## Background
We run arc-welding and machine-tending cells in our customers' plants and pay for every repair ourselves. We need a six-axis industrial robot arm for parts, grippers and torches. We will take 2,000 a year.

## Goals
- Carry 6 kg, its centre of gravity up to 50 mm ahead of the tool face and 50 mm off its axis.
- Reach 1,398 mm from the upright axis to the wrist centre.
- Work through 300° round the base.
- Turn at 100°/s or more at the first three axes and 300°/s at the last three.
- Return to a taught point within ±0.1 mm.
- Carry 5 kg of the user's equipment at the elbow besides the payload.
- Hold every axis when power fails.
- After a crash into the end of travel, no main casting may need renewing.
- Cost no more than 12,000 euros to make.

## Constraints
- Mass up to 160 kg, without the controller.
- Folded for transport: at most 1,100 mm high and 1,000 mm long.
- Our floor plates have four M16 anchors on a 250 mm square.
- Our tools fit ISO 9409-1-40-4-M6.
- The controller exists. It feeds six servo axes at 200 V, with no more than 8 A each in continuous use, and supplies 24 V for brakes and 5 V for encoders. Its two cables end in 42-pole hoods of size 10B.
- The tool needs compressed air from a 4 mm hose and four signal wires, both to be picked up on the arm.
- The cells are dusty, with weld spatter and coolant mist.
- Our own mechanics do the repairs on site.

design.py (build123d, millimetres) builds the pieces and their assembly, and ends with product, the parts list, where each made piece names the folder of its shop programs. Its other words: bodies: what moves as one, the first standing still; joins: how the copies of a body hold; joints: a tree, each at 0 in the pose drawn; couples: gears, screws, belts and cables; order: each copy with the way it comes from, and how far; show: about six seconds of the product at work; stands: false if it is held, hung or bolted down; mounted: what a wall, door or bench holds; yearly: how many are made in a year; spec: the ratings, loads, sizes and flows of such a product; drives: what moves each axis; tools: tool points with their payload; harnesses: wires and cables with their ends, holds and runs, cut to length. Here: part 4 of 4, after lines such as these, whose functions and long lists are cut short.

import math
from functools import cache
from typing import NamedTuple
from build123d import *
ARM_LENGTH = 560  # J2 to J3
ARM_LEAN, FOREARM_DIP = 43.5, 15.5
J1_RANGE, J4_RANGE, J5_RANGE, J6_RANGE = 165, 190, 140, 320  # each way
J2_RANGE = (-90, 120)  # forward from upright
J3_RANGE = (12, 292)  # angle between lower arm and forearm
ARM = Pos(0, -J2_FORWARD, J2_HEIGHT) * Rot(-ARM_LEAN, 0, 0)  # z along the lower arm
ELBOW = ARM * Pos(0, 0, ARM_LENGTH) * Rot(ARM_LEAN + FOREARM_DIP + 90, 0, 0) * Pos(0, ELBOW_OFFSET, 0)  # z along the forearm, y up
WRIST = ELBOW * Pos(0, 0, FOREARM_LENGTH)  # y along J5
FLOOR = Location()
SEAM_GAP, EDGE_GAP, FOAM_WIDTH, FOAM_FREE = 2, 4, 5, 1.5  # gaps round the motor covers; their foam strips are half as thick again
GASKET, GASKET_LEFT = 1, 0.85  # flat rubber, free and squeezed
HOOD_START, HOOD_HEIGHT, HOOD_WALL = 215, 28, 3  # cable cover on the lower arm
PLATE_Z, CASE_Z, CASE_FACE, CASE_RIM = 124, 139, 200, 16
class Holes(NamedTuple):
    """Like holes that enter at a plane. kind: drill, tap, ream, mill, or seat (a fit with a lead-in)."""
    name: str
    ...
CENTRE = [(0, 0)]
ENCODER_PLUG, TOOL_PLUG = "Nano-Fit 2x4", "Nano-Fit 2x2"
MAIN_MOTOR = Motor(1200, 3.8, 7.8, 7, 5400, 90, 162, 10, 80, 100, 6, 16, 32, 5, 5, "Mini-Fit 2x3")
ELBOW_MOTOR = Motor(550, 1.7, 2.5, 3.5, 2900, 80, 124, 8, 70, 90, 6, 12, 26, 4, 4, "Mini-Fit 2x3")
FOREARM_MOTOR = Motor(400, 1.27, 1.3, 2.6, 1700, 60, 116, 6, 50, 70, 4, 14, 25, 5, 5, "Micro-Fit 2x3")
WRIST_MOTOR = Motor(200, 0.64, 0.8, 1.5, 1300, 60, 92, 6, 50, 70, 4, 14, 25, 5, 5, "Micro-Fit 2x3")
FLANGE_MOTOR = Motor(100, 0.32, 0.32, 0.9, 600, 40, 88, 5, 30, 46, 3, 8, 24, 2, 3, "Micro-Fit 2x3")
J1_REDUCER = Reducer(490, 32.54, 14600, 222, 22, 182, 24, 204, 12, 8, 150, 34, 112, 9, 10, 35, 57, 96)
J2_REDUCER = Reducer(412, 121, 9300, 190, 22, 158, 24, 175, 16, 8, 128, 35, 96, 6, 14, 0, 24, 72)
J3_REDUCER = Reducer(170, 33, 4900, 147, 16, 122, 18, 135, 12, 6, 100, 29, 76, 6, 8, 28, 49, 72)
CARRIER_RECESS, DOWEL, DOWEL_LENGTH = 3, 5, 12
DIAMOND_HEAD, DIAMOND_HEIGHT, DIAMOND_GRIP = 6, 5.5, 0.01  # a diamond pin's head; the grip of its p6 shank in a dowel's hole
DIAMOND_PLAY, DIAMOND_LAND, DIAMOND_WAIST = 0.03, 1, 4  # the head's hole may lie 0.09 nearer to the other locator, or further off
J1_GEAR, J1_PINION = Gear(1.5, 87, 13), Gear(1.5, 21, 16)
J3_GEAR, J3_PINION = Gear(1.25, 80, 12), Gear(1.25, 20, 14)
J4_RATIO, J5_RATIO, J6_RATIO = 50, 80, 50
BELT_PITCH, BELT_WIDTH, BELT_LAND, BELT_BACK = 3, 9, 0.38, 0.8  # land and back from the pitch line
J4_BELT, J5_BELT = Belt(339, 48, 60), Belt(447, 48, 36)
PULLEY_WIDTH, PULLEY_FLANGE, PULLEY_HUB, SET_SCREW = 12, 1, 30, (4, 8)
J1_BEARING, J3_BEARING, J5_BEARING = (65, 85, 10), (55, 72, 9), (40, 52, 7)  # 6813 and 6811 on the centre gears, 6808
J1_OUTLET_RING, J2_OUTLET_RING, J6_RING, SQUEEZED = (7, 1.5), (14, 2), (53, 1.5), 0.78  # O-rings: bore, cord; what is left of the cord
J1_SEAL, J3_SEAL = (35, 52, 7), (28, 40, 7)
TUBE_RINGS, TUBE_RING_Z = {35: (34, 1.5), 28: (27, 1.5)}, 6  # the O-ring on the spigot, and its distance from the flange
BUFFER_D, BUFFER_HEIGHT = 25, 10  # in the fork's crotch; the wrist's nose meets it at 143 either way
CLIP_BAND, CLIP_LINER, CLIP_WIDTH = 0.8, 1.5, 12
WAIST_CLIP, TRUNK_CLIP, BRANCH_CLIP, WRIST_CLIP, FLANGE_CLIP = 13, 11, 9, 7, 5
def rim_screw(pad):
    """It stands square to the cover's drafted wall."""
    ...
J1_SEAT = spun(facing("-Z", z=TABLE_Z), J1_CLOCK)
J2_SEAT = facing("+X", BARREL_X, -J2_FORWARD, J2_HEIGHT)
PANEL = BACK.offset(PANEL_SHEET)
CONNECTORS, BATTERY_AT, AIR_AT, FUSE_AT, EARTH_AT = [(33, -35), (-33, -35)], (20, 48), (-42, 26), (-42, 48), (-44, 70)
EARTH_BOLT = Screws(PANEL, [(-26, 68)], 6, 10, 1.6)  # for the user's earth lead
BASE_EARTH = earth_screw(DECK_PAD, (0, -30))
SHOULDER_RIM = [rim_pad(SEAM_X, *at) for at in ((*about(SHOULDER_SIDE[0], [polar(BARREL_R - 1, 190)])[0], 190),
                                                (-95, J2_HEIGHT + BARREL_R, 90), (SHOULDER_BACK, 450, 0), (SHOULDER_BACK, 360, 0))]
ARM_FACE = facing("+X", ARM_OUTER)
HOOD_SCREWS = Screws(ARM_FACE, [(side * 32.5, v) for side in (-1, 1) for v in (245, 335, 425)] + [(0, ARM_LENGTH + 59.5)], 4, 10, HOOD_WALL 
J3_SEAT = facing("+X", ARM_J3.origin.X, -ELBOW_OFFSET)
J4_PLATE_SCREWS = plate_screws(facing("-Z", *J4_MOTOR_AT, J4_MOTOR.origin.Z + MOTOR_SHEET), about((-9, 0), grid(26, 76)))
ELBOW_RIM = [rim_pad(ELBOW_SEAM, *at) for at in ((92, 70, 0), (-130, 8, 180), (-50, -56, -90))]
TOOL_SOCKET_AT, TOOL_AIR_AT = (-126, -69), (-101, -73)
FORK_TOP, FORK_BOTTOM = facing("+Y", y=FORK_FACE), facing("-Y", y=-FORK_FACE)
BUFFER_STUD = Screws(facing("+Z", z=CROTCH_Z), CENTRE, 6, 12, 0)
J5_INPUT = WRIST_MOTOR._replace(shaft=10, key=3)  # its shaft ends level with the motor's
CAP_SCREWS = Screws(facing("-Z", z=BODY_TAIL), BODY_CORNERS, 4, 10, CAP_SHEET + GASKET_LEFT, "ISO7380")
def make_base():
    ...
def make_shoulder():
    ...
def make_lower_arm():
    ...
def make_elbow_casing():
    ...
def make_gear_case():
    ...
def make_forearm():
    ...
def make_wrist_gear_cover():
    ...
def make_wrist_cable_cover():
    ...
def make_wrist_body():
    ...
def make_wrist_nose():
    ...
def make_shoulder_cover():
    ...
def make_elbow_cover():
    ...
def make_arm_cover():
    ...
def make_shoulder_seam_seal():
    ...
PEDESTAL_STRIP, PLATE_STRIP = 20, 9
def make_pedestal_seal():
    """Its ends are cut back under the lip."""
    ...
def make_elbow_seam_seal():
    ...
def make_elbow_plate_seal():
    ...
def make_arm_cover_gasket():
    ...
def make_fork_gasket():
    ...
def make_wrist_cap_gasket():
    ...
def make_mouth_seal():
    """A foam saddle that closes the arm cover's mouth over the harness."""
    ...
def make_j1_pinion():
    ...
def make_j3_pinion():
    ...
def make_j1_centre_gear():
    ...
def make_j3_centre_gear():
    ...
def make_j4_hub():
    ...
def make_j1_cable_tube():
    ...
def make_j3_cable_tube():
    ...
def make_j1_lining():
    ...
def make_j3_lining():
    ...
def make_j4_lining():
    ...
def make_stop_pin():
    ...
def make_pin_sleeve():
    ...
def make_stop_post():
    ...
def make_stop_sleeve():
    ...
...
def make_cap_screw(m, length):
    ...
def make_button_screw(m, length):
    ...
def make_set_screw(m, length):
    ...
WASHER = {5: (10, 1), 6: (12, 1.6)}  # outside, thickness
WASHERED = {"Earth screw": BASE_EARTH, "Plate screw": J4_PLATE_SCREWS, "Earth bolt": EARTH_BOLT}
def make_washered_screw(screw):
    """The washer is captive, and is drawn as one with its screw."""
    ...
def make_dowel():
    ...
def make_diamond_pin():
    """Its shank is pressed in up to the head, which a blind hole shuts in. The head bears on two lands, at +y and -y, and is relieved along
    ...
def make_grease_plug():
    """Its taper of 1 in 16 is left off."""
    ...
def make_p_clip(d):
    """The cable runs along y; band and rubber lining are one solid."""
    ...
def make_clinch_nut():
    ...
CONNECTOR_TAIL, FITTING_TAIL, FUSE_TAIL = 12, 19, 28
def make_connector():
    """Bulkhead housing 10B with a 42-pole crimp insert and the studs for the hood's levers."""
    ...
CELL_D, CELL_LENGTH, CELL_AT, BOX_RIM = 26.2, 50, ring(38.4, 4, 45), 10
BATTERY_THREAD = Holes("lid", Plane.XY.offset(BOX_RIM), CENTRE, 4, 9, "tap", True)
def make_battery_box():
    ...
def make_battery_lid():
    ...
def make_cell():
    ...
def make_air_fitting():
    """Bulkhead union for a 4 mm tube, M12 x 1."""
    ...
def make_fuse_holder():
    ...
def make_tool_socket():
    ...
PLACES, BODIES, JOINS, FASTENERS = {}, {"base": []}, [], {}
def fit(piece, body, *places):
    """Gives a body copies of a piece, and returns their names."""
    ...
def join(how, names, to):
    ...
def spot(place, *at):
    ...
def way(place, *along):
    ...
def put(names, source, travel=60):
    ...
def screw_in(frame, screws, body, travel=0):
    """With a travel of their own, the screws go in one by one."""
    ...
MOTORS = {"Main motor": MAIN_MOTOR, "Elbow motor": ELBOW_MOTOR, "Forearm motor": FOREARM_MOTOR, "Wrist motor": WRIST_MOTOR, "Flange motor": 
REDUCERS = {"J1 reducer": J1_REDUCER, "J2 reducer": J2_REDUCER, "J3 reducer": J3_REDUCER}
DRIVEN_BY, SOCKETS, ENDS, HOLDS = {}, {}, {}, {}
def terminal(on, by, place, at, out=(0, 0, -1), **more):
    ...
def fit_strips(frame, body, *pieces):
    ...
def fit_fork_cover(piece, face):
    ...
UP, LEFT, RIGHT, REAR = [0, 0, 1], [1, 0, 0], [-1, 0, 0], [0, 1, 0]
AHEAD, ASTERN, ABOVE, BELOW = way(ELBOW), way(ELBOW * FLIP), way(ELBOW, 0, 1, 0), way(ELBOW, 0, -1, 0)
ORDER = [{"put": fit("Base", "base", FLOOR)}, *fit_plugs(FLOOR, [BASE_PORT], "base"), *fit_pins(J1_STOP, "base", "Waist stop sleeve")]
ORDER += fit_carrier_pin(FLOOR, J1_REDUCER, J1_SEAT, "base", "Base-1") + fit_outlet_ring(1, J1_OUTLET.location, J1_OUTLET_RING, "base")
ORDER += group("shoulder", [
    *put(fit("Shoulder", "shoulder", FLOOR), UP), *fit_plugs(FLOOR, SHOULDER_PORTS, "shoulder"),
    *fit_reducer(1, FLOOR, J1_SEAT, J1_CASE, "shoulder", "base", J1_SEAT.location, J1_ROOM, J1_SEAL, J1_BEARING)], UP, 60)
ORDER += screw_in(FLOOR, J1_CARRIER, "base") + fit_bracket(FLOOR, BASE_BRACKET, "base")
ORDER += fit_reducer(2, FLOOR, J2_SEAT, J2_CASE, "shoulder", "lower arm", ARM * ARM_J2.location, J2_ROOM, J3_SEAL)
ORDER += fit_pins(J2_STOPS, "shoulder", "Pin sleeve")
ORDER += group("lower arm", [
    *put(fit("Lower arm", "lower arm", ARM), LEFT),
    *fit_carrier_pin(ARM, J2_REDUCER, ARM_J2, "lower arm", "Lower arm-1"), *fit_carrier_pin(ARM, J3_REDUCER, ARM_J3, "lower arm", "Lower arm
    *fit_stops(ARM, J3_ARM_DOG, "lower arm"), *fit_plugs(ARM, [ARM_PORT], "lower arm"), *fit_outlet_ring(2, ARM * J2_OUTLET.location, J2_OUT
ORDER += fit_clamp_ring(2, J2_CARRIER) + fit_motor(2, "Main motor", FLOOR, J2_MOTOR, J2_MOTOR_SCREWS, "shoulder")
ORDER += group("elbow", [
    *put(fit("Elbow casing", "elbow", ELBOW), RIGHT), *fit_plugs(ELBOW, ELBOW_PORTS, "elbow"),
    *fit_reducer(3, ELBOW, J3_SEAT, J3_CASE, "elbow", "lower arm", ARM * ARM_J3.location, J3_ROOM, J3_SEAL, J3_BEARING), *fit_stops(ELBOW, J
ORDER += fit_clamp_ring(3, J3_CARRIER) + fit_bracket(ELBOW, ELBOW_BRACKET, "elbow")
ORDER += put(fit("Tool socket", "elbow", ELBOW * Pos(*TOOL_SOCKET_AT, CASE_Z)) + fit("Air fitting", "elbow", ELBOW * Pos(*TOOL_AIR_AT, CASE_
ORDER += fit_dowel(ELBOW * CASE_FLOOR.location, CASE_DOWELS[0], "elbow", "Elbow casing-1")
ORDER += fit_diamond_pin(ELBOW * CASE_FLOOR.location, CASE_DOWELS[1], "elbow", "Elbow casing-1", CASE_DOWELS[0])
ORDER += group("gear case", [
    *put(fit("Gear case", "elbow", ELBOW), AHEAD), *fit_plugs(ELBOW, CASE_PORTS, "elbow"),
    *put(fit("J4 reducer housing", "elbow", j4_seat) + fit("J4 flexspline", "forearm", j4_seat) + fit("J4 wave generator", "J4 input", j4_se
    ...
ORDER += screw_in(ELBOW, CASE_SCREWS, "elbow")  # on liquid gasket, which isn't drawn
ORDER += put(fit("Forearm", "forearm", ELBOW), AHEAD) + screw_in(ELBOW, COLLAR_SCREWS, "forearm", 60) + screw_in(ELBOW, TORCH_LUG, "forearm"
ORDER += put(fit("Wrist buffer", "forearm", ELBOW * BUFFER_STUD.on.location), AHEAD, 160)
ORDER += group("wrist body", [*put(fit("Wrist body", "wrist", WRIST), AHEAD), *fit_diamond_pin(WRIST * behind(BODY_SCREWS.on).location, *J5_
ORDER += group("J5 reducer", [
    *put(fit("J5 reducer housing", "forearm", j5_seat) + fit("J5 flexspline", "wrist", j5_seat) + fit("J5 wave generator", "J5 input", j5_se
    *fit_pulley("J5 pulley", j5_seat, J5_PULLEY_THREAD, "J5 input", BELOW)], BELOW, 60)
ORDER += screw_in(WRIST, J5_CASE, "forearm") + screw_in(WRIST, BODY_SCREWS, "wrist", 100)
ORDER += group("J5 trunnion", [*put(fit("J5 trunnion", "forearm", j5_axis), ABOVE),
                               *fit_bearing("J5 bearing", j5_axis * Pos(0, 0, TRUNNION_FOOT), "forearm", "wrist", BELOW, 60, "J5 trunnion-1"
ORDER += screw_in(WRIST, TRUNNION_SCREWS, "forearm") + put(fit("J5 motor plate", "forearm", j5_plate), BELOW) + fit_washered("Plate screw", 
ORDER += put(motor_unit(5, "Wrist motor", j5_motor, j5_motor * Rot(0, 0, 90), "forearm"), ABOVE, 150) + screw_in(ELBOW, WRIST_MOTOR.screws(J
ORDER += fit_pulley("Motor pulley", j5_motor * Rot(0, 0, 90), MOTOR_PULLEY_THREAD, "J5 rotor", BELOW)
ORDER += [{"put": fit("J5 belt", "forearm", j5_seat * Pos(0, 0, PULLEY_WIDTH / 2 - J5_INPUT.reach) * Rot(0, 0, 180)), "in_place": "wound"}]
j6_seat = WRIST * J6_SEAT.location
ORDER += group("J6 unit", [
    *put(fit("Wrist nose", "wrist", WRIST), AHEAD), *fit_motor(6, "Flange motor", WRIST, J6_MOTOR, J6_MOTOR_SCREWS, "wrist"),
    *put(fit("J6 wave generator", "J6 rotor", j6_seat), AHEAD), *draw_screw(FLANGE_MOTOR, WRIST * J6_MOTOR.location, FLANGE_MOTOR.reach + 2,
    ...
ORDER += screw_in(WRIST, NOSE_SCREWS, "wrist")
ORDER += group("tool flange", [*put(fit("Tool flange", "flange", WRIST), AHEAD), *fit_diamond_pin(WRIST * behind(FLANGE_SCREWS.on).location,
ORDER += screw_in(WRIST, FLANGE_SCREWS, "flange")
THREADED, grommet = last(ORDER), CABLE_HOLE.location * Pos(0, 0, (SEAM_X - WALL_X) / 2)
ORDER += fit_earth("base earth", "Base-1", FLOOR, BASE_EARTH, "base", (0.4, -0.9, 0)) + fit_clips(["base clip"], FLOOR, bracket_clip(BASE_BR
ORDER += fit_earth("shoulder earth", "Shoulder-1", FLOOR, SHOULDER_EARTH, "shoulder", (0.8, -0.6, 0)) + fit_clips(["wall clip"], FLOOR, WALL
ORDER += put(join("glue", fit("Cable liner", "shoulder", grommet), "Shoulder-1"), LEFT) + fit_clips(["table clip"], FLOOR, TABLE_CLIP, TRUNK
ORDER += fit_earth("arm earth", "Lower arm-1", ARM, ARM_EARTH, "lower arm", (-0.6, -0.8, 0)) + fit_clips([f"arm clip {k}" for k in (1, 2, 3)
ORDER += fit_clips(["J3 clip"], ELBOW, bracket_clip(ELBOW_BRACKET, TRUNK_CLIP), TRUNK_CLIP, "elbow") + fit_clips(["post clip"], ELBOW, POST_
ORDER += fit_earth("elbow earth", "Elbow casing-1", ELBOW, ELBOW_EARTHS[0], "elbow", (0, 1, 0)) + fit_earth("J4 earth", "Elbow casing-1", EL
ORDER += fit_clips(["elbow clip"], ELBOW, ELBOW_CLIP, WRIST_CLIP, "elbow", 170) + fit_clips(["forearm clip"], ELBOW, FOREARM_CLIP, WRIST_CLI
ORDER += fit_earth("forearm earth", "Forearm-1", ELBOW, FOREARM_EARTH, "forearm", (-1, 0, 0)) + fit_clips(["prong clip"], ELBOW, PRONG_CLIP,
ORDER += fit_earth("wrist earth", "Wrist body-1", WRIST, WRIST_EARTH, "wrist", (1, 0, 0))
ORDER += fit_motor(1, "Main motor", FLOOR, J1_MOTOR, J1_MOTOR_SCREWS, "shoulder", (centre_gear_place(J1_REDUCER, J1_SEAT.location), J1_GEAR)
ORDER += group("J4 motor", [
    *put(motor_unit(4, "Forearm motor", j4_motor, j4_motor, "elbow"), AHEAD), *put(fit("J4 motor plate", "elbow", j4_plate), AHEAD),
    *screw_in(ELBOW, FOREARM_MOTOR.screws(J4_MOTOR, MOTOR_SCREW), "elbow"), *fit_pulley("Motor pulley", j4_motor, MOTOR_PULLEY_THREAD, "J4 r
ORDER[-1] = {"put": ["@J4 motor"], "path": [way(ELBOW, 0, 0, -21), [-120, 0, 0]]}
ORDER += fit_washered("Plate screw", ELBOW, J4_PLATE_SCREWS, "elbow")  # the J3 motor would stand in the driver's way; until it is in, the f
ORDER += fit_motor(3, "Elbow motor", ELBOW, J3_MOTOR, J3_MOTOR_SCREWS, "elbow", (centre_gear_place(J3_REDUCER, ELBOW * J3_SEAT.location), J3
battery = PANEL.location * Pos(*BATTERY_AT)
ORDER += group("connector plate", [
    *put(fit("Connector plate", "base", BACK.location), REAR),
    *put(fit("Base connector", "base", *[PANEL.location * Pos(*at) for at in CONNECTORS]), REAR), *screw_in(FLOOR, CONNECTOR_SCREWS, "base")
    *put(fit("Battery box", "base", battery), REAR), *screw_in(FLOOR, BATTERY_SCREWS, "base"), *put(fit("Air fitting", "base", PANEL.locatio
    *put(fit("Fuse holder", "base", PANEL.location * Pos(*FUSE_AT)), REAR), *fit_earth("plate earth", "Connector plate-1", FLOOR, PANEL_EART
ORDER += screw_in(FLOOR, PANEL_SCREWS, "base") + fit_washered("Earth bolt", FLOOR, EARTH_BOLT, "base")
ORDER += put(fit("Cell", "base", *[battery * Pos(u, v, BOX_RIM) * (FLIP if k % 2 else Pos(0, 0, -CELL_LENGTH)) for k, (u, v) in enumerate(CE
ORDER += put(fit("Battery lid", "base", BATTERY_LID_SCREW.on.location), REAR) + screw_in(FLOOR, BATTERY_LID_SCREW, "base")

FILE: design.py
ORDER += put(fit("Wrist cap gasket", "wrist", WRIST * CAP_SCREWS.on.location), LEFT, 100) + put(fit("Wrist cap", "wrist", WRIST * CAP_SCREWS.on.offset(GASKET_LEFT).location), LEFT, 100)
ORDER += screw_in(WRIST, CAP_SCREWS, "wrist")  # with the wrist turned square to the forearm
ORDER += fit_fork_cover("Wrist cable cover", FORK_TOP) + fit_fork_cover("Wrist gear cover", FORK_BOTTOM)
ORDER += fit_strips(ELBOW, "elbow", "Elbow seam seal", "Elbow plate seal") + fit_strips(FLOOR, "shoulder", "Shoulder seam seal", "Pedestal seal")
ORDER += put(fit("Elbow cover", "elbow", ELBOW), RIGHT, 130) + [step for pad in ELBOW_RIM for step in screw_in(ELBOW, rim_screw(pad), "elbow")]
ORDER += put(fit("Arm cover gasket", "lower arm", ARM * ARM_FACE.location), LEFT) + put(join("glue", fit("Mouth seal", "lower arm", ARM * Pos(0, 0, HOOD_START + 5)), "Arm cover gasket-1"), LEFT)
ORDER += put(fit("Arm cover", "lower arm", ARM * Pos(GASKET_LEFT, 0, 0)), LEFT) + screw_in(ARM, HOOD_SCREWS, "lower arm")
ORDER += put(fit("Shoulder cover", "shoulder", FLOOR), RIGHT, 220) + [step for pad in SHOULDER_RIM for step in screw_in(FLOOR, rim_screw(pad), "shoulder")]


# ---------------------------------------------------------------- wiring
# Rails, all from the controller's cabinet but the last:
#   200 V three-phase, one servo amplifier channel a motor: J1 and J2 7 A, J3 3.5 A, J4 2.6 A, J5 1.5 A, J6 0.9 A; pins 1 to 4 of each six on the power connector
#   24 V, 2.4 A, the amplifier's brake output, which the stop chain cuts together with the 200 V: pins 5 and 6 of each six on the power connector
#   5 V, 0.9 A, with one serial pair for each encoder, to the axis control board: five pins an axis on the signal connector.
#     Each pair is twisted and screened all the way; the fifth pin joins its drain wire to the cabinet's screen bar, and at the far end to the encoder's frame
#   24 V, 1 A, with the torch's collision switch and one output: signal connector, pins 31 to 34, to the tool socket on the elbow
#   6 V, under 1 mA, from four cells in the base through a 0.5 A fuse: keeps the encoders' counts, from each encoder on to the next
# Earth: from the power connector's leading PE contact a lead goes from link to link as far as the wrist, 0.07 ohm in all.
#   The barrels of its ring terminals are sized for two leads. Each motor has an earth wire of its own besides.
# Twist each way, over the stretch that lies on the axis: J1 480, J3 670, J4 450 degrees a metre. The wires lie loose in a sleeve,
#   and the stiffest, the screened pairs, bear 720.
MARKED = "a sleeve on the lead gives its axis"  # the housings are polarised, but like ones aren't coded against each other
PHASE_WIRE = {1: "AWG18", 2: "AWG18", 3: "AWG22", 4: "AWG22", 5: "AWG24", 6: "AWG24"}
SUPPLY_CORES = (("5V", "red"), ("0V", "black"))
PAIR_CORES = (("SD+", "blue"), ("SD-", "white"), ("SCREEN", "grey"))
BATTERY_CORES = (("BAT+", "violet"), ("BAT-", "brown"))
TOOL_CORES = (("TOOL 24V", "brown", 1), ("TOOL OUT", "white", 0.2), ("TOOL 0V", "blue", 1), ("HAND BROKEN", "black", 0.01))


def breakout(frame, at, along):
    return {"at": spot(frame, *at), "along": way(frame, *along)}


def covered(cover, *via):
    return {"via": list(via), "cover": cover}


def lead(frame, *points):
    return [spot(frame, *at) for at in points]


def chain(net, size, amps, *pins):
    return [[net, a, b, f"{size} PTFE flex" + " 600 V" * ("AWG26" not in size or "BRAKE" in net), amps] for a, b in zip(pins, pins[1:])]


def axis_leads(axis, power, signal):
    """Wires and screened pair of one axis. power, signal: the two ends, each with the number of axes that have pins there before this one."""
    amps, size = SOCKETS[axis][0].amps, PHASE_WIRE[axis]
    cores = [(f"J{axis} {phase}", f"{size} {colour}", amps) for phase, colour in zip("UVW", ("red", "white", "black"))]
    cores += [("PE", f"{size} green-yellow", 0), (f"J{axis} BRAKE+", "AWG26 orange", 0.4), (f"J{axis} BRAKE-", "AWG26 grey", 0.4)]
    wires = [wire for k, core in enumerate(cores) for wire in chain(*core, *[f"{end}.{6 * before + k + 1}" for end, before in power])]
    wires += [wire for k, (net, colour) in enumerate(SUPPLY_CORES) for wire in chain(f"J{axis} {net}", f"AWG26 {colour}", 0.15, *[f"{end}.{5 * before + k + 1}" for end, before in signal])]
    return wires, {"kind": "2x0.14 screened twisted pair robot cable with drain wire", "d": 2.5, "from": signal[0][0], "to": signal[1][0],
                   "cores": [[f"J{axis} {net}", *[str(5 * before + k + 3) for _, before in signal], colour, 0.01] for k, (net, colour) in enumerate(PAIR_CORES)]}


def to_motors(axes, power, signal):
    return [axis_leads(axis, [(power, k), (f"M{axis}", 0)], [(signal, k), (f"E{axis}", 0)]) for k, axis in enumerate(axes)]


def harness(name, runs, leads, wires, cables=()):
    stops = [stop for run in runs for stop in (run["via"] if "via" in run else run)]
    return {"name": name, "after": THREADED, "ends": {k: v for k, v in ENDS.items() if k in stops}, "holds": {k: v for k, v in HOLDS.items() if k in stops}, "runs": runs,
            "wires": [wire for own, _ in leads for wire in own] + wires, "cables": [pair for _, pair in leads] + list(cables)}


ENDS |= {
    "power": terminal("Connector plate-1", "heavy-duty 42", PANEL.location, (*CONNECTORS[0], -CONNECTOR_TAIL), drawn="Base connector-1", amps=10, keyed="coding pins"),
    "signal": terminal("Connector plate-1", "heavy-duty 42", PANEL.location, (*CONNECTORS[1], -CONNECTOR_TAIL), drawn="Base connector-2", amps=10, keyed="coding pins"),
    "battery": terminal("Battery box-1", "solder", battery, (0, 0, BOX_RIM - CELL_LENGTH - 3), pitch=8),
    "fuse": terminal("Fuse holder-1", "solder", PANEL.location, (*FUSE_AT, -FUSE_TAIL), pitch=5),
    "air in": terminal("Air fitting-2", "fitting", PANEL.location, (*AIR_AT, -FITTING_TAIL)),
    "air out": terminal("Air fitting-1", "fitting", ELBOW, (*TOOL_AIR_AT, CASE_Z - FITTING_TAIL)),
    "tool": terminal("Tool socket-1", TOOL_PLUG, ELBOW, (*TOOL_SOCKET_AT, CASE_Z - FITTING_TAIL))}
for axis, (motor, place) in SOCKETS.items():
    late = {"after": f"@J{axis} motor"} if axis in (1, 3, 4) else {}
    ENDS[f"M{axis}"] = terminal(DRIVEN_BY[axis][0], motor.plug, place, motor.socket(-1), keyed=MARKED, **late)
    ENDS[f"E{axis}"] = terminal(DRIVEN_BY[axis][0], ENCODER_PLUG, place, motor.socket(1), keyed=MARKED, **late)
for kind, plug, at in (("power", "Micro-Fit 2x9", (-24, 0, 66)), ("signal", "Micro-Fit 2x10", (-24, 0, 96))):  # the harnesses part under the elbow cover
    pair = {"by": plug, "body": "elbow", "at": spot(ELBOW, *at), "row": way(ELBOW, 0, 0, 1)}
    ENDS[f"{kind} out"] = {**pair, "out": BELOW, "mates": f"Forearm harness.{kind} in", "fitted_in_place": True}
    ENDS[f"{kind} in"] = {**pair, "out": ABOVE, "mates": f"Arm harness.{kind} out"}

HOLDS |= {
    "base fork": breakout(FLOOR, (-5, 62, 36), (0, 1, 0.2)), "shoulder fork": breakout(FLOOR, (-4, -22, 450), (-0.2, -1, 0.7)), "J2 fork": breakout(FLOOR, (-112, -66, 432), (-1, 0, -0.6)),
    "grommet": {"by": "Cable liner-1", "after": "Cable liner-1", **breakout(grommet, (0, 0, 0), (0, 0, 1))},
    "elbow fork": breakout(ELBOW, (-127, -98, 40), (0, 0.2, 1)), "J4 fork": breakout(ELBOW, (-28, 52, 52), (0, 0, -1)),
    "wrist fork": {"tie": "Flange motor encoder-1", **breakout(WRIST, (19.5, 0, -29), (0, 0, 1))}}
ARM_RUNS = [
    covered("ties", "power", 148, "base fork"), covered("ties", "signal", 118, "base fork"), covered("twisted", "battery", 130, "base fork"),
    covered("twisted", "fuse", 112, "base fork"), ["plate earth", 146, "base fork"], ["base earth", 134, "base fork"], ["arm clip 3", 50, "arm earth"],
    ["air in", 112, "base fork"], covered("ties", "base fork", 80, "base clip"),
    covered("braid", "base clip", 356, *lead(FLOOR, (0, 0, 170), (0, 0, 300)), "wall clip"),  # J1: it twists in the lining
    covered("ties", "wall clip", 52, "shoulder fork"), covered("braid", "shoulder fork", 138, *lead(FLOOR, (-45, -66, 460)), "J2 fork"), ["shoulder fork", 44, "shoulder earth"],
    *[covered("braid", "shoulder fork", length, *lead(FLOOR, (-28, -58, 468), (x + 15, -60, 460)), name) for name, x, length in (("M1", -92, 150), ("E1", -70, 130))],
    *[["J2 fork", length, *lead(FLOOR, (-140, -90, z + 10)), name] for name, z, length in (("M2", 403, 100), ("E2", 381, 120))],
    covered("ties", "shoulder fork", 235, *lead(FLOOR, (-18, -78, 440), (-30, -80, 365), (-12, -52, 336)), "grommet"),
    covered("sleeve", "grommet", 72, *lead(FLOOR, (58, -39, 315)), "table clip",
            405, *lead(FLOOR, (140, -42, 305), (168, -95, 335), (170, -130, 400), (158, -95, 465)), "arm clip 1",  # J2: a loop outside the hub
            131, "arm clip 2", 105, "arm clip 3"),
    covered("braid", "arm clip 3", 358, *lead(ARM, (149, -2, 505), (136, 0, 548), (95, 0, ARM_LENGTH), (0, 0, ARM_LENGTH)), "J3 clip"),  # J3: it twists in the lining
    covered("ties", "J3 clip", 56, "elbow fork"), covered("twisted", "elbow fork", 85, "tool"), ["elbow fork", 95, "air out"],
    *[covered("braid", "elbow fork", length, *lead(ELBOW, (-120, -86, 72), (-130, y - 14, 70), (-116, y, 52)), name) for name, y, length in (("M3", -47, 125), ("E3", -28, 148))],
    covered("braid", "elbow fork", 134, *lead(ELBOW, (-105, -96, 76), (-66, -88, 74)), "post clip"),
    ["post clip", 60, "power out"], ["post clip", 70, "signal out"], ["post clip", 55, "elbow earth"]]
ARM_LEADS = to_motors((1, 2, 3), "power", "signal") + [axis_leads(4 + k, [("power", 3 + k), ("power out", k)], [("signal", 3 + k), ("signal out", k)]) for k in range(3)]
ARM_WIRES = chain("PE", "AWG16 green-yellow", 0, "power.PE", *[f"{link} earth.1" for link in ("plate", "base", "shoulder", "arm", "elbow")])
ARM_WIRES += chain("CELLS+", "AWG26 violet", 0.001, "battery.1", "fuse.1")
for k, (net, colour, amps) in enumerate(TOOL_CORES):
    ARM_WIRES += chain(net, f"AWG26 {colour}", amps, f"signal.{31 + k}", f"tool.{k + 1}")

FOREARM_RUNS = [
    ["power in", 50, "J4 fork"], ["signal in", 70, "J4 fork"], ["J4 earth", 48, "J4 fork"],
    covered("braid", "J4 fork", 140, *lead(ELBOW, (-30, 40, -6), (-18, 28, -24)), "elbow clip",
            463, *lead(ELBOW, (0, 4, 90), (0, 0, 160), (0, 8, 300), (0, 32, 410)), "forearm clip"),  # J4: it twists in the lining and the forearm's tube
    *[covered("ties", "J4 fork", length, *lead(ELBOW, (-45, 58, 12), (-85, 66, 4), (-116, y + 8, 6)), name) for name, y, length in (("M4", 23, 180), ("E4", 40, 170))],
    *[["forearm clip", 56, *lead(ELBOW, (x / 2, 34, 462)), name] for name, x in (("M5", 8), ("E5", -8))], ["forearm clip", 110, *lead(ELBOW, (-10, 52, 495)), "forearm earth"],
    covered("braid", "forearm clip", 148, *lead(ELBOW, (0, 52, 495)), "prong clip",
            220, *lead(WRIST, (0, 62, -34), (0, 58, -6), (0, 36, 2), (4, 23, -18), (14, 20, -44)), "wrist fork"),  # J5: through the trunnion
    ["wrist fork", 29, "M6"], ["wrist fork", 29, "E6"], ["wrist fork", 65, *lead(WRIST, (18, -8, -44), (0, -8, -50)), "wrist earth"]]
FOREARM_WIRES = chain("PE", "AWG18 green-yellow", 0, *[f"{link} earth.1" for link in ("J4", "forearm", "wrist")])
for k, ((net, colour), source) in enumerate(zip(BATTERY_CORES, ("fuse.2", "battery.2"))):
    ARM_WIRES += chain(net, f"AWG26 {colour}", 0.001, source, *[f"E{axis}.{7 + k}" for axis in (1, 2, 3)], f"signal out.{19 + k}")
    FOREARM_WIRES += chain(net, f"AWG26 {colour}", 0.001, f"signal in.{19 + k}", *[f"E{axis}.{7 + k}" for axis in (4, 5, 6)])
HARNESSES = [harness("Arm harness", ARM_RUNS, ARM_LEADS, ARM_WIRES, [{"kind": "PU hose 4x2.5", "d": 4, "from": "air in", "to": "air out"}]),
             harness("Forearm harness", FOREARM_RUNS, to_motors((4, 5, 6), "power in", "signal in"), FOREARM_WIRES)]


def copies(name, piece):
    return [place * piece for place in PLACES[name]]


if __name__ == "__main__":
    assembly = Compound(children=[
        *copies("Base", make_base()),  # Base
        *copies("Stop post", make_stop_post()),  # Stop post
        *copies("Waist stop sleeve", make_pin_sleeve()),  # Waist stop sleeve
        *copies("Shoulder", make_shoulder()),  # Shoulder
        *copies("J1 centre gear", make_j1_centre_gear()),  # J1 centre gear
        *copies("J1 cable tube", make_j1_cable_tube()),  # J1 cable tube
        *copies("Cable bracket", make_cable_bracket()),  # Cable bracket
        *copies("Cable liner", make_cable_liner()),  # Cable liner
        *copies("Stop sleeve", make_stop_sleeve()),  # Stop sleeve
        *copies("Lower arm", make_lower_arm()),  # Lower arm
        *copies("Elbow casing", make_elbow_casing()),  # Elbow casing
        *copies("J3 centre gear", make_j3_centre_gear()),  # J3 centre gear
        *copies("J3 cable tube", make_j3_cable_tube()),  # J3 cable tube
        *copies("J3 pinion", make_j3_pinion()),  # J3 pinion
        *copies("Gear case", make_gear_case()),  # Gear case
        *copies("Forearm", make_forearm()),  # Forearm
        *copies("J5 trunnion", make_j5_trunnion()),  # J5 trunnion
        *copies("Wrist body", make_wrist_body()),  # Wrist body
        *copies("Wrist cap", make_wrist_cap()),  # Wrist cap
        *copies("Wrist gear cover", make_wrist_gear_cover()),  # Wrist gear cover
        *copies("J1 pinion", make_j1_pinion()),  # J1 pinion
        *copies("Wrist nose", make_wrist_nose()),  # Wrist nose
        *copies("Tool flange", make_tool_flange()),  # Tool flange
        *copies("Connector plate", make_connector_plate()),  # Connector plate
        *copies("Wrist cable cover", make_wrist_cable_cover()),  # Wrist cable cover
        *copies("Elbow cover", make_elbow_cover()),  # Elbow cover
        *copies("Arm cover", make_arm_cover()),  # Arm cover
        *copies("Shoulder cover", make_shoulder_cover()),  # Shoulder cover
        *copies("Stop pin", make_stop_pin()),  # Stop pin
        *copies("Pin sleeve", make_pin_sleeve()),  # Pin sleeve
        *copies("J1 lining", make_j1_lining()),  # J1 lining
        *copies("J3 lining", make_j3_lining()),  # J3 lining
        *copies("J4 lining", make_j4_lining()),  # J4 lining
        *copies("J2 clamp ring", make_j2_clamp_ring()),  # J2 clamp ring
        *copies("J3 clamp ring", make_j3_clamp_ring()),  # J3 clamp ring
        *copies("J4 hub", make_j4_hub()),  # J4 hub
        *copies("J4 motor plate", make_j4_motor_plate()),  # J4 motor plate
        *copies("J5 motor plate", make_j5_motor_plate()),  # J5 motor plate
        *copies("Arm cover gasket", make_arm_cover_gasket()),  # Arm cover gasket
        *copies("Fork gasket", make_fork_gasket()),  # Fork gasket
        *copies("Wrist cap gasket", make_wrist_cap_gasket()),  # Wrist cap gasket
        *copies("Mouth seal", make_mouth_seal()),  # Mouth seal
        *copies("Grease plug", make_grease_plug()),  # Grease plug
        *copies("J1 outlet O-ring", make_o_ring(*J1_OUTLET_RING)),  # J1 outlet O-ring
        *copies("J1 reducer case", make_reducer_case(J1_REDUCER)),  # J1 reducer case
        *copies("J1 reducer carrier", make_reducer_carrier(J1_REDUCER)),  # J1 reducer carrier
        *copies("J1 reducer input", make_reducer_input(J1_REDUCER)),  # J1 reducer input
        *copies("J1 reducer disc", make_reducer_disc(J1_REDUCER)),  # J1 reducer disc
        *copies("J1 reducer crank", make_reducer_crank(J1_REDUCER)),  # J1 reducer crank
        *copies("J1 reducer main bearing", make_reducer_bearing(J1_REDUCER)),  # J1 reducer main bearing
        *copies("J1 reducer O-ring", make_o_ring(J1_REDUCER.body - 3, REDUCER_CORD)),  # J1 reducer O-ring
        *copies("J1 tube O-ring", make_o_ring(*TUBE_RINGS[J1_REDUCER.tube])),  # J1 tube O-ring
        *copies("Dowel 5x12", make_dowel()),  # Dowel 5x12
        *copies("Oil seal 35", make_shaft_seal(*J1_SEAL)),  # Oil seal 35
        *copies("Clinch nut", make_clinch_nut()),  # Clinch nut
        *copies("J2 reducer case", make_reducer_case(J2_REDUCER)),  # J2 reducer case
        *copies("J2 reducer carrier", make_reducer_carrier(J2_REDUCER)),  # J2 reducer carrier
        *copies("J2 reducer disc", make_reducer_disc(J2_REDUCER)),  # J2 reducer disc
        *copies("J2 reducer crank", make_reducer_crank(J2_REDUCER)),  # J2 reducer crank
        *copies("J2 reducer main bearing", make_reducer_bearing(J2_REDUCER)),  # J2 reducer main bearing
        *copies("J2 reducer O-ring", make_o_ring(J2_REDUCER.body - 3, REDUCER_CORD)),  # J2 reducer O-ring
        *copies("Oil seal 28", make_shaft_seal(*J3_SEAL)),  # Oil seal 28
        *copies("J2 outlet O-ring", make_o_ring(*J2_OUTLET_RING)),  # J2 outlet O-ring
        *copies("Main motor stator", make_motor_stator(MAIN_MOTOR)),  # Main motor stator
        *copies("Main motor rotor", make_motor_rotor(MAIN_MOTOR)),  # Main motor rotor
        *copies("Main motor bearing", make_motor_bearing(MAIN_MOTOR)),  # Main motor bearing
        *copies("Main motor brake", make_motor_brake(MAIN_MOTOR)),  # Main motor brake
        *copies("Main motor encoder", make_motor_encoder(MAIN_MOTOR)),  # Main motor encoder
        *copies("Main motor encoder board", make_motor_encoder_board(MAIN_MOTOR)),  # Main motor encoder board
        *copies("Main motor O-ring", make_o_ring(MAIN_MOTOR.pilot + 2, MOTOR_CORD)),  # Main motor O-ring
        *copies("J2 reducer input", make_reducer_input(J2_REDUCER)),  # J2 reducer input
        *copies("J3 reducer case", make_reducer_case(J3_REDUCER)),  # J3 reducer case
        *copies("J3 reducer carrier", make_reducer_carrier(J3_REDUCER)),  # J3 reducer carrier
        *copies("J3 reducer input", make_reducer_input(J3_REDUCER)),  # J3 reducer input
        *copies("J3 reducer disc", make_reducer_disc(J3_REDUCER)),  # J3 reducer disc
        *copies("J3 reducer crank", make_reducer_crank(J3_REDUCER)),  # J3 reducer crank
        *copies("J3 reducer main bearing", make_reducer_bearing(J3_REDUCER)),  # J3 reducer main bearing
        *copies("J3 reducer O-ring", make_o_ring(J3_REDUCER.body - 3, REDUCER_CORD)),  # J3 reducer O-ring
        *copies("J3 tube O-ring", make_o_ring(*TUBE_RINGS[J3_REDUCER.tube])),  # J3 tube O-ring
        *copies("Elbow motor stator", make_motor_stator(ELBOW_MOTOR)),  # Elbow motor stator
        *copies("Elbow motor rotor", make_motor_rotor(ELBOW_MOTOR)),  # Elbow motor rotor
        *copies("Elbow motor bearing", make_motor_bearing(ELBOW_MOTOR)),  # Elbow motor bearing
        *copies("Elbow motor brake", make_motor_brake(ELBOW_MOTOR)),  # Elbow motor brake
        *copies("Elbow motor encoder", make_motor_encoder(ELBOW_MOTOR)),  # Elbow motor encoder
        *copies("Elbow motor encoder board", make_motor_encoder_board(ELBOW_MOTOR)),  # Elbow motor encoder board
        *copies("Elbow motor O-ring", make_o_ring(ELBOW_MOTOR.pilot + 2, MOTOR_CORD)),  # Elbow motor O-ring
        *copies("Tool socket", make_tool_socket()),  # Tool socket
        *copies("Air fitting", make_air_fitting()),  # Air fitting
        *copies("Wrist motor stator", make_motor_stator(WRIST_MOTOR)),  # Wrist motor stator
        *copies("Wrist motor rotor", make_motor_rotor(WRIST_MOTOR)),  # Wrist motor rotor
        *copies("Wrist motor bearing", make_motor_bearing(WRIST_MOTOR)),  # Wrist motor bearing
        *copies("Wrist motor brake", make_motor_brake(WRIST_MOTOR)),  # Wrist motor brake
        *copies("Wrist motor encoder", make_motor_encoder(WRIST_MOTOR)),  # Wrist motor encoder
        *copies("Wrist motor encoder board", make_motor_encoder_board(WRIST_MOTOR)),  # Wrist motor encoder board
        *copies("J5 bearing inner ring", make_bearing_inner(*J5_BEARING)),  # J5 bearing inner ring
        *copies("J5 bearing outer ring", make_bearing_outer(*J5_BEARING)),  # J5 bearing outer ring
        *copies("Diamond pin", make_diamond_pin()),  # Diamond pin
        *copies("P-clip 11", make_p_clip(TRUNK_CLIP)),  # P-clip 11
        *copies("P-clip 7", make_p_clip(WRIST_CLIP)),  # P-clip 7
        *copies("P-clip 5", make_p_clip(FLANGE_CLIP)),  # P-clip 5
        *copies("P-clip 9", make_p_clip(BRANCH_CLIP)),  # P-clip 9
        *copies("P-clip 13", make_p_clip(WAIST_CLIP)),  # P-clip 13
        *copies("Flange motor stator", make_motor_stator(FLANGE_MOTOR)),  # Flange motor stator
        *copies("Flange motor rotor", make_motor_rotor(FLANGE_MOTOR)),  # Flange motor rotor
        *copies("Flange motor bearing", make_motor_bearing(FLANGE_MOTOR)),  # Flange motor bearing
        *copies("Flange motor brake", make_motor_brake(FLANGE_MOTOR)),  # Flange motor brake
        *copies("Flange motor encoder", make_motor_encoder(FLANGE_MOTOR)),  # Flange motor encoder
        *copies("Flange motor encoder board", make_motor_encoder_board(FLANGE_MOTOR)),  # Flange motor encoder board
        *copies("Flange motor O-ring", make_o_ring(FLANGE_MOTOR.pilot + 2, MOTOR_CORD)),  # Flange motor O-ring
        *copies("J6 wave generator", make_j6_wave_generator()),  # J6 wave generator
        *copies("J6 reducer housing", make_j6_reducer_housing()),  # J6 reducer housing
        *copies("J6 flexspline", make_j6_flexspline()),  # J6 flexspline
        *copies("J6 reducer O-ring", make_o_ring(*J6_RING)),  # J6 reducer O-ring
        *copies("J4 reducer housing", make_j4_reducer_housing()),  # J4 reducer housing
        *copies("J4 flexspline", make_j4_flexspline()),  # J4 flexspline
        *copies("J4 wave generator", make_j4_wave_generator()),  # J4 wave generator
        *copies("J4 pulley", make_j4_pulley()),  # J4 pulley
        *copies("J5 reducer housing", make_j5_reducer_housing()),  # J5 reducer housing
        *copies("J5 flexspline", make_j5_flexspline()),  # J5 flexspline

        *copies("J5 wave generator", make_j5_wave_generator()),  # J5 wave generator
        *copies("J5 pulley", make_j5_pulley()),  # J5 pulley
        *copies("J4 belt", make_belt(J4_BELT)),  # J4 belt
        *copies("J5 belt", make_belt(J5_BELT)),  # J5 belt
        *copies("Motor pulley", make_motor_pulley()),  # Motor pulley
        *copies("Wrist buffer", make_wrist_buffer()),  # Wrist buffer
        *copies("Shoulder seam seal", make_shoulder_seam_seal()),  # Shoulder seam seal
        *copies("Pedestal seal", make_pedestal_seal()),  # Pedestal seal
        *copies("Elbow seam seal", make_elbow_seam_seal()),  # Elbow seam seal
        *copies("Elbow plate seal", make_elbow_plate_seal()),  # Elbow plate seal
        *copies("Forearm motor stator", make_motor_stator(FOREARM_MOTOR)),  # Forearm motor stator
        *copies("Forearm motor rotor", make_motor_rotor(FOREARM_MOTOR)),  # Forearm motor rotor
        *copies("Forearm motor bearing", make_motor_bearing(FOREARM_MOTOR)),  # Forearm motor bearing
        *copies("Forearm motor brake", make_motor_brake(FOREARM_MOTOR)),  # Forearm motor brake
        *copies("Forearm motor encoder", make_motor_encoder(FOREARM_MOTOR)),  # Forearm motor encoder
        *copies("Forearm motor encoder board", make_motor_encoder_board(FOREARM_MOTOR)),  # Forearm motor encoder board
        *copies("J1 gear bearing inner ring", make_bearing_inner(*J1_BEARING)),  # J1 gear bearing inner ring
        *copies("J1 gear bearing outer ring", make_bearing_outer(*J1_BEARING)),  # J1 gear bearing outer ring
        *copies("J3 gear bearing inner ring", make_bearing_inner(*J3_BEARING)),  # J3 gear bearing inner ring
        *copies("J3 gear bearing outer ring", make_bearing_outer(*J3_BEARING)),  # J3 gear bearing outer ring
        *copies("Set screw", make_set_screw(*SET_SCREW)),  # Set screw
        *copies("Earth screw", make_washered_screw(BASE_EARTH)),  # Earth screw
        *copies("Plate screw", make_washered_screw(J4_PLATE_SCREWS)),  # Plate screw
        *copies("Earth bolt", make_washered_screw(EARTH_BOLT)),  # Earth bolt
        *copies("Base connector", make_connector()),  # Base connector
        *copies("Battery box", make_battery_box()),  # Battery box
        *copies("Fuse holder", make_fuse_holder()),  # Fuse holder
        *copies("Cell", make_cell()),  # Cell
        *copies("Battery lid", make_battery_lid()),  # Battery lid
        *copies("Cap screw M3x10", make_cap_screw(3, 10)),  # Cap screw M3x10
        *copies("Cap screw M3x12", make_cap_screw(3, 12)),  # Cap screw M3x12
        *copies("Button screw M4x10", make_button_screw(4, 10)),  # Button screw M4x10
        *copies("Cap screw M4x10", make_cap_screw(4, 10)),  # Cap screw M4x10
        *copies("Cap screw M4x12", make_cap_screw(4, 12)),  # Cap screw M4x12
        *copies("Cap screw M4x16", make_cap_screw(4, 16)),  # Cap screw M4x16
        *copies("Cap screw M4x20", make_cap_screw(4, 20)),  # Cap screw M4x20
        *copies("Button screw M5x6", make_button_screw(5, 6)),  # Button screw M5x6
        *copies("Button screw M5x8", make_button_screw(5, 8)),  # Button screw M5x8
        *copies("Cap screw M5x8", make_cap_screw(5, 8)),  # Cap screw M5x8
        *copies("Cap screw M5x10", make_cap_screw(5, 10)),  # Cap screw M5x10
        *copies("Cap screw M5x16", make_cap_screw(5, 16)),  # Cap screw M5x16
        *copies("Cap screw M5x30", make_cap_screw(5, 30)),  # Cap screw M5x30
        *copies("Cap screw M5x60", make_cap_screw(5, 60)),  # Cap screw M5x60
        *copies("Cap screw M6x20", make_cap_screw(6, 20)),  # Cap screw M6x20
        *copies("Cap screw M6x30", make_cap_screw(6, 30)),  # Cap screw M6x30
        *copies("Cap screw M8x35", make_cap_screw(8, 35)),  # Cap screw M8x35
        *copies("Cap screw M8x40", make_cap_screw(8, 40)),  # Cap screw M8x40
        *copies("Cap screw M10x45", make_cap_screw(10, 45)),  # Cap screw M10x45
        *copies("Cap screw M14x40", make_cap_screw(14, 40)),  # Cap screw M14x40
    ])


# ---------------------------------------------------------------- the product
def made(material, finish, *names):
    return {name: {"folder": name.lower().replace(" ", "_"), "material": material, "finish": finish} for name in names}


def threads(holes, male=False):
    return [{"male": male, "d": holes.d, "pitch": holes.pitch, "from": spot(holes.on.location, u, v, 0), "to": spot(holes.on.location, u, v, -holes.depth)} for u, v in holes.at]


def bought(title, material, finish, grams, thread=None, male=False):
    return {"bought": title, "material": material, "finish": finish, "grams": round(grams, 1), **({"threads": threads(thread, male)} if thread else {})}


def motor_pieces(name, motor):
    title = (f"AC servomotor {motor.square} square, 200 V {motor.watts} W, {motor.torque} N m at 3000 rpm, 4000 rpm at most, "
             f"with shaft seal, absolute encoder and 24 V spring-applied brake of {motor.brake} N m")
    draw = Holes("draw screw", Plane.XY.offset(motor.reach), CENTRE, motor.draw_m, DRAW_DEPTH, "tap")
    return {f"{name} stator": bought(title, "steel", "black paint", 0.55 * motor.grams), f"{name} rotor": bought(title, "steel", "bright steel", 0.23 * motor.grams, draw),
            f"{name} bearing": bought(title, "bearing steel", "bright steel", 0.01 * motor.grams), f"{name} brake": bought(title, "steel", "black paint", 0.16 * motor.grams),
            f"{name} encoder": bought(title, "PBT", "#c0281e plastic", 0.035 * motor.grams), f"{name} encoder board": bought(title, "FR4", "green plastic", 0.005 * motor.grams),
            **({f"{name} O-ring": {"bought": f"ORING {motor.pilot + 2}x{MOTOR_CORD}"}} if f"{name} O-ring" in PLACES else {})}


def reducer_pieces(name, reducer):
    title = f"two-stage cycloidal reducer {reducer.flange}, {'hollow, ' * bool(reducer.tube)}{reducer.ratio} to 1, {reducer.torque} N m, with main bearings and output seal"
    part = lambda finish, share, thread=None: bought(title, "bearing steel", finish, share * reducer.grams, thread)
    carrier = {**part("grey steel", 0.37), "threads": [thread for holes in carrier_threads(reducer) for thread in threads(holes)]}
    return {f"{name} case": part("blackened steel", 0.28), f"{name} carrier": carrier, f"{name} disc": part("bright steel", disc_width(reducer) / 110),
            f"{name} crank": part("bright steel", 0.013), f"{name} main bearing": part("bright steel", 0.032),
            f"{name} input": part("bright steel", 0.027 if reducer.tube else 0.016, reducer.gear_screws(Plane.XY).tapped("gear screws", 9) if reducer.tube else None),
            f"{name} O-ring": {"bought": f"ORING {reducer.body - 3}x{REDUCER_CORD}"}}


def wave_pieces(axis, title, grams, output, pulley_thread=None):
    parts = (("reducer housing", "blackened steel", None), ("flexspline", "bright steel", output), ("wave generator", "bright steel", pulley_thread))
    return {f"J{axis} {part}": bought(title, "alloy steel", finish, mass, thread) for (part, finish, thread), mass in zip(parts, grams)}


def pulley_piece(teeth, bored, grams, thread=None):
    return bought(f"timing pulley HTD 3M, {teeth} teeth, for a {BELT_WIDTH} mm belt, {bored}", "aluminium", "aluminium", grams, thread)


def strip_piece(width, gap, grams):
    return bought(f"self-adhesive closed-cell EPDM foam strip {width} x {FOAM_FREE * gap:g}", "foam", "black rubber", grams)


def washered_piece(screw):
    thickness = WASHER[screw.m][1]
    shank = Holes("shank", Plane.XY.offset(-thickness), CENTRE, screw.m, screw.length - thickness, "tap")
    return {"bought": f"socket screw M{screw.m} x {screw.length} with captive washer", "material": "steel", "finish": "zinc steel", "threads": threads(shank, True)}


def bearing_pieces(name, title, grams):
    return {f"{name} {part} ring": bought(title, "bearing steel", "bright steel", share * grams) for part, share in (("inner", 0.35), ("outer", 0.65))}


def hinge(name, on, moves, place, axis, span=None):
    return {"name": name, "type": "hinge", "on": on, "moves": moves, "at": spot(place), "axis": axis, **({"range": list(span)} if span else {})}


def shaft(name, on, copy, axis):
    piece, _, number = copy.rpartition("-")
    return hinge(name, on, name, PLACES[piece][int(number) - 1], axis)


def mesh(follows, drive, pinion, wheel, *between):
    return {"follows": follows, "drive": drive, "ratio": -wheel.teeth / pinion.teeth, "between": list(between)}


def belt_drive(axis, motor_pulley):
    return {"follows": f"J{axis} rotor", "drive": f"J{axis} input", "between": [motor_pulley, f"J{axis} pulley-1"], "belt": f"J{axis} belt-1"}


def reduction(follows, drive, ratio, *between):
    return {"follows": follows, "drive": drive, "ratio": ratio, "between": list(between), "unit": True}


YELLOW = "#f2cc0c"
FOLD = 90 - ARM_LEAN - FOREARM_DIP  # between lower arm and forearm, as drawn
FITTING_THREAD = Holes("bulkhead", Plane.XY, CENTRE, 12, 16, "tap", fine=1)
# axis: rated and peak N m at the joint, degrees a second; the ratios are 135, 121, 132, 62.5, 60 and 50.
# The amplifiers limit each peak to what its reducer bears; weight, payload and speeding up ask 390, 620, 190, 39, 19 and 10 N m.
# The wrist's brakes give 81, 48 and 16 N m at the joints, which is under their peaks.
RATINGS = {1: (410, 1200, 120), 2: (390, 1020, 120), 3: (168, 420, 120), 4: (39, 98, 360), 5: (26, 56, 360), 6: (11.5, 34, 450)}

product = {
    "name": "Six-axis industrial robot arm, 6 kg",
    "yearly": 2000,
    "pieces": {
        **made("cast iron", f"{YELLOW} paint", "Base", "Shoulder"),
        **made("aluminium A356", f"{YELLOW} paint", "Lower arm", "Elbow casing", "Gear case", "Forearm", "Wrist gear cover", "Wrist cable cover", "Wrist body"),
        **made("aluminium 6061-T6", "black anodised", "Wrist nose"),
        **made("ABS UL 94 V-0", f"{YELLOW} plastic", "Shoulder cover", "Elbow cover", "Arm cover"),
        **made("case-hardening steel 16MnCr5", "bright steel", "J1 pinion", "J3 pinion", "J1 centre gear", "J3 centre gear"),
        **made("steel C45", "bright steel", "J1 cable tube", "J3 cable tube", "J5 trunnion"),
        **made("steel C45", "blackened steel", "J4 hub"),
        **made("structural steel S355", "blackened steel", "Stop pin", "J2 clamp ring", "J3 clamp ring"),
        **made("acetal (POM)", "white plastic", "J1 lining", "J3 lining", "J4 lining"),
        **made("alloy steel 42CrMo4", "blackened steel", "Tool flange"),
        **made("free-cutting steel 11SMnPb30", "blackened steel", "Stop post"),
        **made("rubber NBR", "black rubber", "Stop sleeve", "Pin sleeve", "Cable liner", "Arm cover gasket", "Fork gasket", "Wrist cap gasket"),
        **made("foam", "black rubber", "Mouth seal"),
        "Waist stop sleeve": {"folder": "pin_sleeve", "material": "rubber NBR", "finish": f"{YELLOW} plastic"},
        **made("mild steel S235", f"{YELLOW} paint", "Connector plate"),
        **made("mild steel S235", "zinc steel", "Cable bracket", "J4 motor plate", "J5 motor plate"),
        **made("aluminium 5052-H32", f"{YELLOW} paint", "Wrist cap"),
        **{piece: entry for name, motor in MOTORS.items() for piece, entry in motor_pieces(name, motor).items()},
        **{piece: entry for name, reducer in REDUCERS.items() for piece, entry in reducer_pieces(name, reducer).items()},
        **wave_pieces(4, f"sealed hollow strain wave reducer unit 25, {J4_RATIO} to 1, 39 N m, with crossed roller bearing and input bearings, greased for life",
                      (1100, 650, 300), J4_OUTPUT_THREADS, J4_INPUT_THREADS),
        **wave_pieces(5, f"sealed high-torque strain wave reducer unit 17, {J5_RATIO} to 1, 29 N m, with crossed roller bearing and input bearings, greased for life", (350, 170, 100), J5_THREADS),
        **wave_pieces(6, f"strain wave reducer unit 17, {J6_RATIO} to 1, 16 N m, with crossed roller bearing", (380, 190, 100), J6_THREADS),
        **{f"J{axis} belt": bought(f"timing belt HTD {belt.length}-3M-{BELT_WIDTH}", "rubber CR", "black rubber", belt.length / 45) for axis, belt in ((4, J4_BELT), (5, J5_BELT))},
        "Motor pulley": pulley_piece(J5_BELT.driver, f"bore {WRIST_MOTOR.shaft} with keyway", 62, MOTOR_PULLEY_THREAD),
        "J4 pulley": pulley_piece(J4_BELT.driven, "bored and drilled for the reducer's shaft", 48),
        "J5 pulley": pulley_piece(J5_BELT.driven, f"bore {J5_INPUT.shaft} with keyway", 26, J5_PULLEY_THREAD),
        "Wrist buffer": bought(f"rubber buffer {BUFFER_D} x {BUFFER_HEIGHT}, stud M{BUFFER_STUD.m} x {BUFFER_STUD.length}", "rubber NR", "black rubber", 14,
                               Holes("stud", Plane.XY, CENTRE, BUFFER_STUD.m, BUFFER_STUD.length, "tap"), True),
        "Shoulder seam seal": strip_piece(FOAM_WIDTH, SEAM_GAP, 2), "Pedestal seal": strip_piece(PEDESTAL_STRIP, EDGE_GAP, 7),
        "Elbow seam seal": strip_piece(FOAM_WIDTH, SEAM_GAP, 1), "Elbow plate seal": strip_piece(PLATE_STRIP, EDGE_GAP, 3),
        **bearing_pieces("J1 gear bearing", "thin section ball bearing 6813, 65 x 85 x 10", 130),
        **bearing_pieces("J3 gear bearing", "thin section ball bearing 6811, 55 x 72 x 9", 83),
        **bearing_pieces("J5 bearing", "thin section ball bearing 6808, 40 x 52 x 7, sealed", 33),
        **{f"Oil seal {d}": bought(f"rotary shaft seal {d} x {outside} x {width}, type A, nbr", "rubber NBR", "black rubber", d * width / 16) for d, outside, width in (J1_SEAL, J3_SEAL)},
        "Grease plug": bought("taper screw plug DIN906 M8x1, steel, hexagon socket 4", "mild steel S235", "blackened steel", 2.6, Holes("port", Plane.XY, CENTRE, 8, 8, "tap", fine=1), True),
        **{f"P-clip {d}": bought(f"cushioned cable clip DIN 3016 D1, {d} x {CLIP_WIDTH}", "zinc steel", "zinc steel", 2 + 0.4 * d) for d in (WAIST_CLIP, TRUNK_CLIP, BRANCH_CLIP, WRIST_CLIP, FLANGE_CLIP)},
        "Clinch nut": {"bought": "CLINCH M5"},
        **{name: {"bought": "ORING {}x{}".format(*size)} for name, size in (("J1 outlet O-ring", J1_OUTLET_RING), ("J2 outlet O-ring", J2_OUTLET_RING), ("J6 reducer O-ring", J6_RING))},
        **{f"J{axis} tube O-ring": {"bought": "ORING {}x{}".format(*TUBE_RINGS[reducer.tube])} for axis, reducer in ((1, J1_REDUCER), (3, J3_REDUCER))},
        "Fuse holder": bought("panel fuse holder M12 x 1 with fuse 5 x 20, 0.5 A", "PBT", "black plastic", 7, FITTING_THREAD, True),
        "Base connector": bought("heavy-duty bulkhead connector 10B, 42 poles and leading PE contact, 250 V 10 A", "aluminium", "grey paint", 190),
        "Battery box": bought("panel battery box for four C cells in series, 6 V", "ABS", "black plastic", 70, BATTERY_THREAD),
        "Battery lid": bought("lid with contact bridges for the panel battery box", "ABS", "black plastic", 16),
        "Cell": bought("alkaline cell LR14 (C), 1.5 V", "steel", "nickel", 68),
        "Air fitting": bought("bulkhead push-in union, 4 mm tube, M12 x 1", "brass", "nickel", 20, FITTING_THREAD, True),
        "Tool socket": bought("tool signal socket M12 A, 4 pins, 30 V 2 A, with a header at its back", "brass", "nickel", 18, FITTING_THREAD, True),
        "Dowel 5x12": {"bought": "ISO2338 5x12"},
        "Diamond pin": bought(f"diamond locating pin, hardened and ground, shank {DOWEL} p6, head {DIAMOND_HEAD - DIAMOND_PLAY:g} x {DIAMOND_HEIGHT:g}", "steel", "bright steel", 1.6),
        **{name: washered_piece(screw) for name, screw in WASHERED.items()},
        "Set screw": {"bought": "ISO4026 M{}x{}".format(*SET_SCREW)},
        **FASTENERS},
    "bodies": BODIES,
    "joins": JOINS,
    "joints": [
        hinge("J1", "base", "shoulder", J1_SEAT.location, UP, (-J1_RANGE, J1_RANGE)),
        hinge("J2", "shoulder", "lower arm", J2_SEAT.location, LEFT, [end + ARM_LEAN for end in J2_RANGE]),
        hinge("J3", "lower arm", "elbow", ELBOW * J3_SEAT.location, RIGHT, [end - FOLD for end in J3_RANGE]),
        hinge("J4", "elbow", "forearm", ELBOW * Pos(0, 0, PLATE_Z), AHEAD, (-J4_RANGE - 90, J4_RANGE - 90)),
        hinge("J5", "forearm", "wrist", WRIST, ABOVE, (-J5_RANGE, J5_RANGE)),
        hinge("J6", "wrist", "flange", j6_seat, AHEAD, (-J6_RANGE, J6_RANGE)),
        shaft("J1 centre gear", "shoulder", "J1 centre gear-1", UP), shaft("J1 rotor", "shoulder", DRIVEN_BY[1][1], UP), shaft("J2 rotor", "shoulder", DRIVEN_BY[2][1], LEFT),
        shaft("J3 centre gear", "elbow", "J3 centre gear-1", RIGHT), shaft("J3 rotor", "elbow", DRIVEN_BY[3][1], RIGHT),
        shaft("J4 input", "elbow", "J4 wave generator-1", AHEAD), shaft("J4 rotor", "elbow", DRIVEN_BY[4][1], AHEAD),
        shaft("J5 input", "forearm", "J5 wave generator-1", ABOVE), shaft("J5 rotor", "forearm", DRIVEN_BY[5][1], ABOVE), shaft("J6 rotor", "wrist", DRIVEN_BY[6][1], AHEAD)],
    "couples": [  # a carrier turns the way of its input; at J1 and J3 it stands, and the case turns the other way
        reduction("J1 centre gear", "J1", -J1_REDUCER.ratio, "J1 reducer input-1", "J1 reducer carrier-1"),
        mesh("J1 rotor", "J1 centre gear", J1_PINION, J1_GEAR, "J1 pinion-1", "J1 centre gear-1"),
        reduction("J2 rotor", "J2", J2_REDUCER.ratio, "J2 reducer input-1", "J2 reducer carrier-1"),
        reduction("J3 centre gear", "J3", -J3_REDUCER.ratio, "J3 reducer input-1", "J3 reducer carrier-1"),
        mesh("J3 rotor", "J3 centre gear", J3_PINION, J3_GEAR, "J3 pinion-1", "J3 centre gear-1"),
        reduction("J4 input", "J4", -J4_RATIO, "J4 wave generator-1", "J4 flexspline-1"), belt_drive(4, "Motor pulley-2"),
        reduction("J5 input", "J5", -J5_RATIO, "J5 wave generator-1", "J5 flexspline-1"), belt_drive(5, "Motor pulley-1"),
        reduction("J6 rotor", "J6", -J6_RATIO, "J6 wave generator-1", "J6 flexspline-1")],
    "drives": [{"joint": f"J{axis}", "by": DRIVEN_BY[axis], "rated": rated, "peak": peak, "speed": speed, "brake": True} for axis, (rated, peak, speed) in RATINGS.items()],
    "tools": [{"on": "Tool flange-1", "at": spot(WRIST * TOOL_FACE.location), "payload_kg": 6}],
    "order": ORDER,
    "harnesses": HARNESSES,
    "show": [{"move": {"J2": 35, "J3": 55, "J4": -90}, "seconds": 1.2},
             {"move": {"J1": 85, "J2": 75, "J3": 60, "J5": 59.5, "J6": 90}, "seconds": 1.4},
             {"move": {"J1": -85, "J2": 85, "J3": 80, "J5": 69.5, "J6": -240}, "seconds": 2.6},
             {"move": {"J1": 0, "J2": 35, "J3": 70, "J4": -200, "J5": -75, "J6": 0}, "seconds": 1.4},
             {"move": {"J2": 0, "J3": 0, "J4": 0, "J5": 0}, "seconds": 1.2}],
    "stands": False,
    "mounted": ["Base-1"],  # by four M16 anchors, which belong to the floor and aren't drawn
    "spec": {"grams": 140000, "mates": [["Tool flange-1", "PCD 40"]]},
}
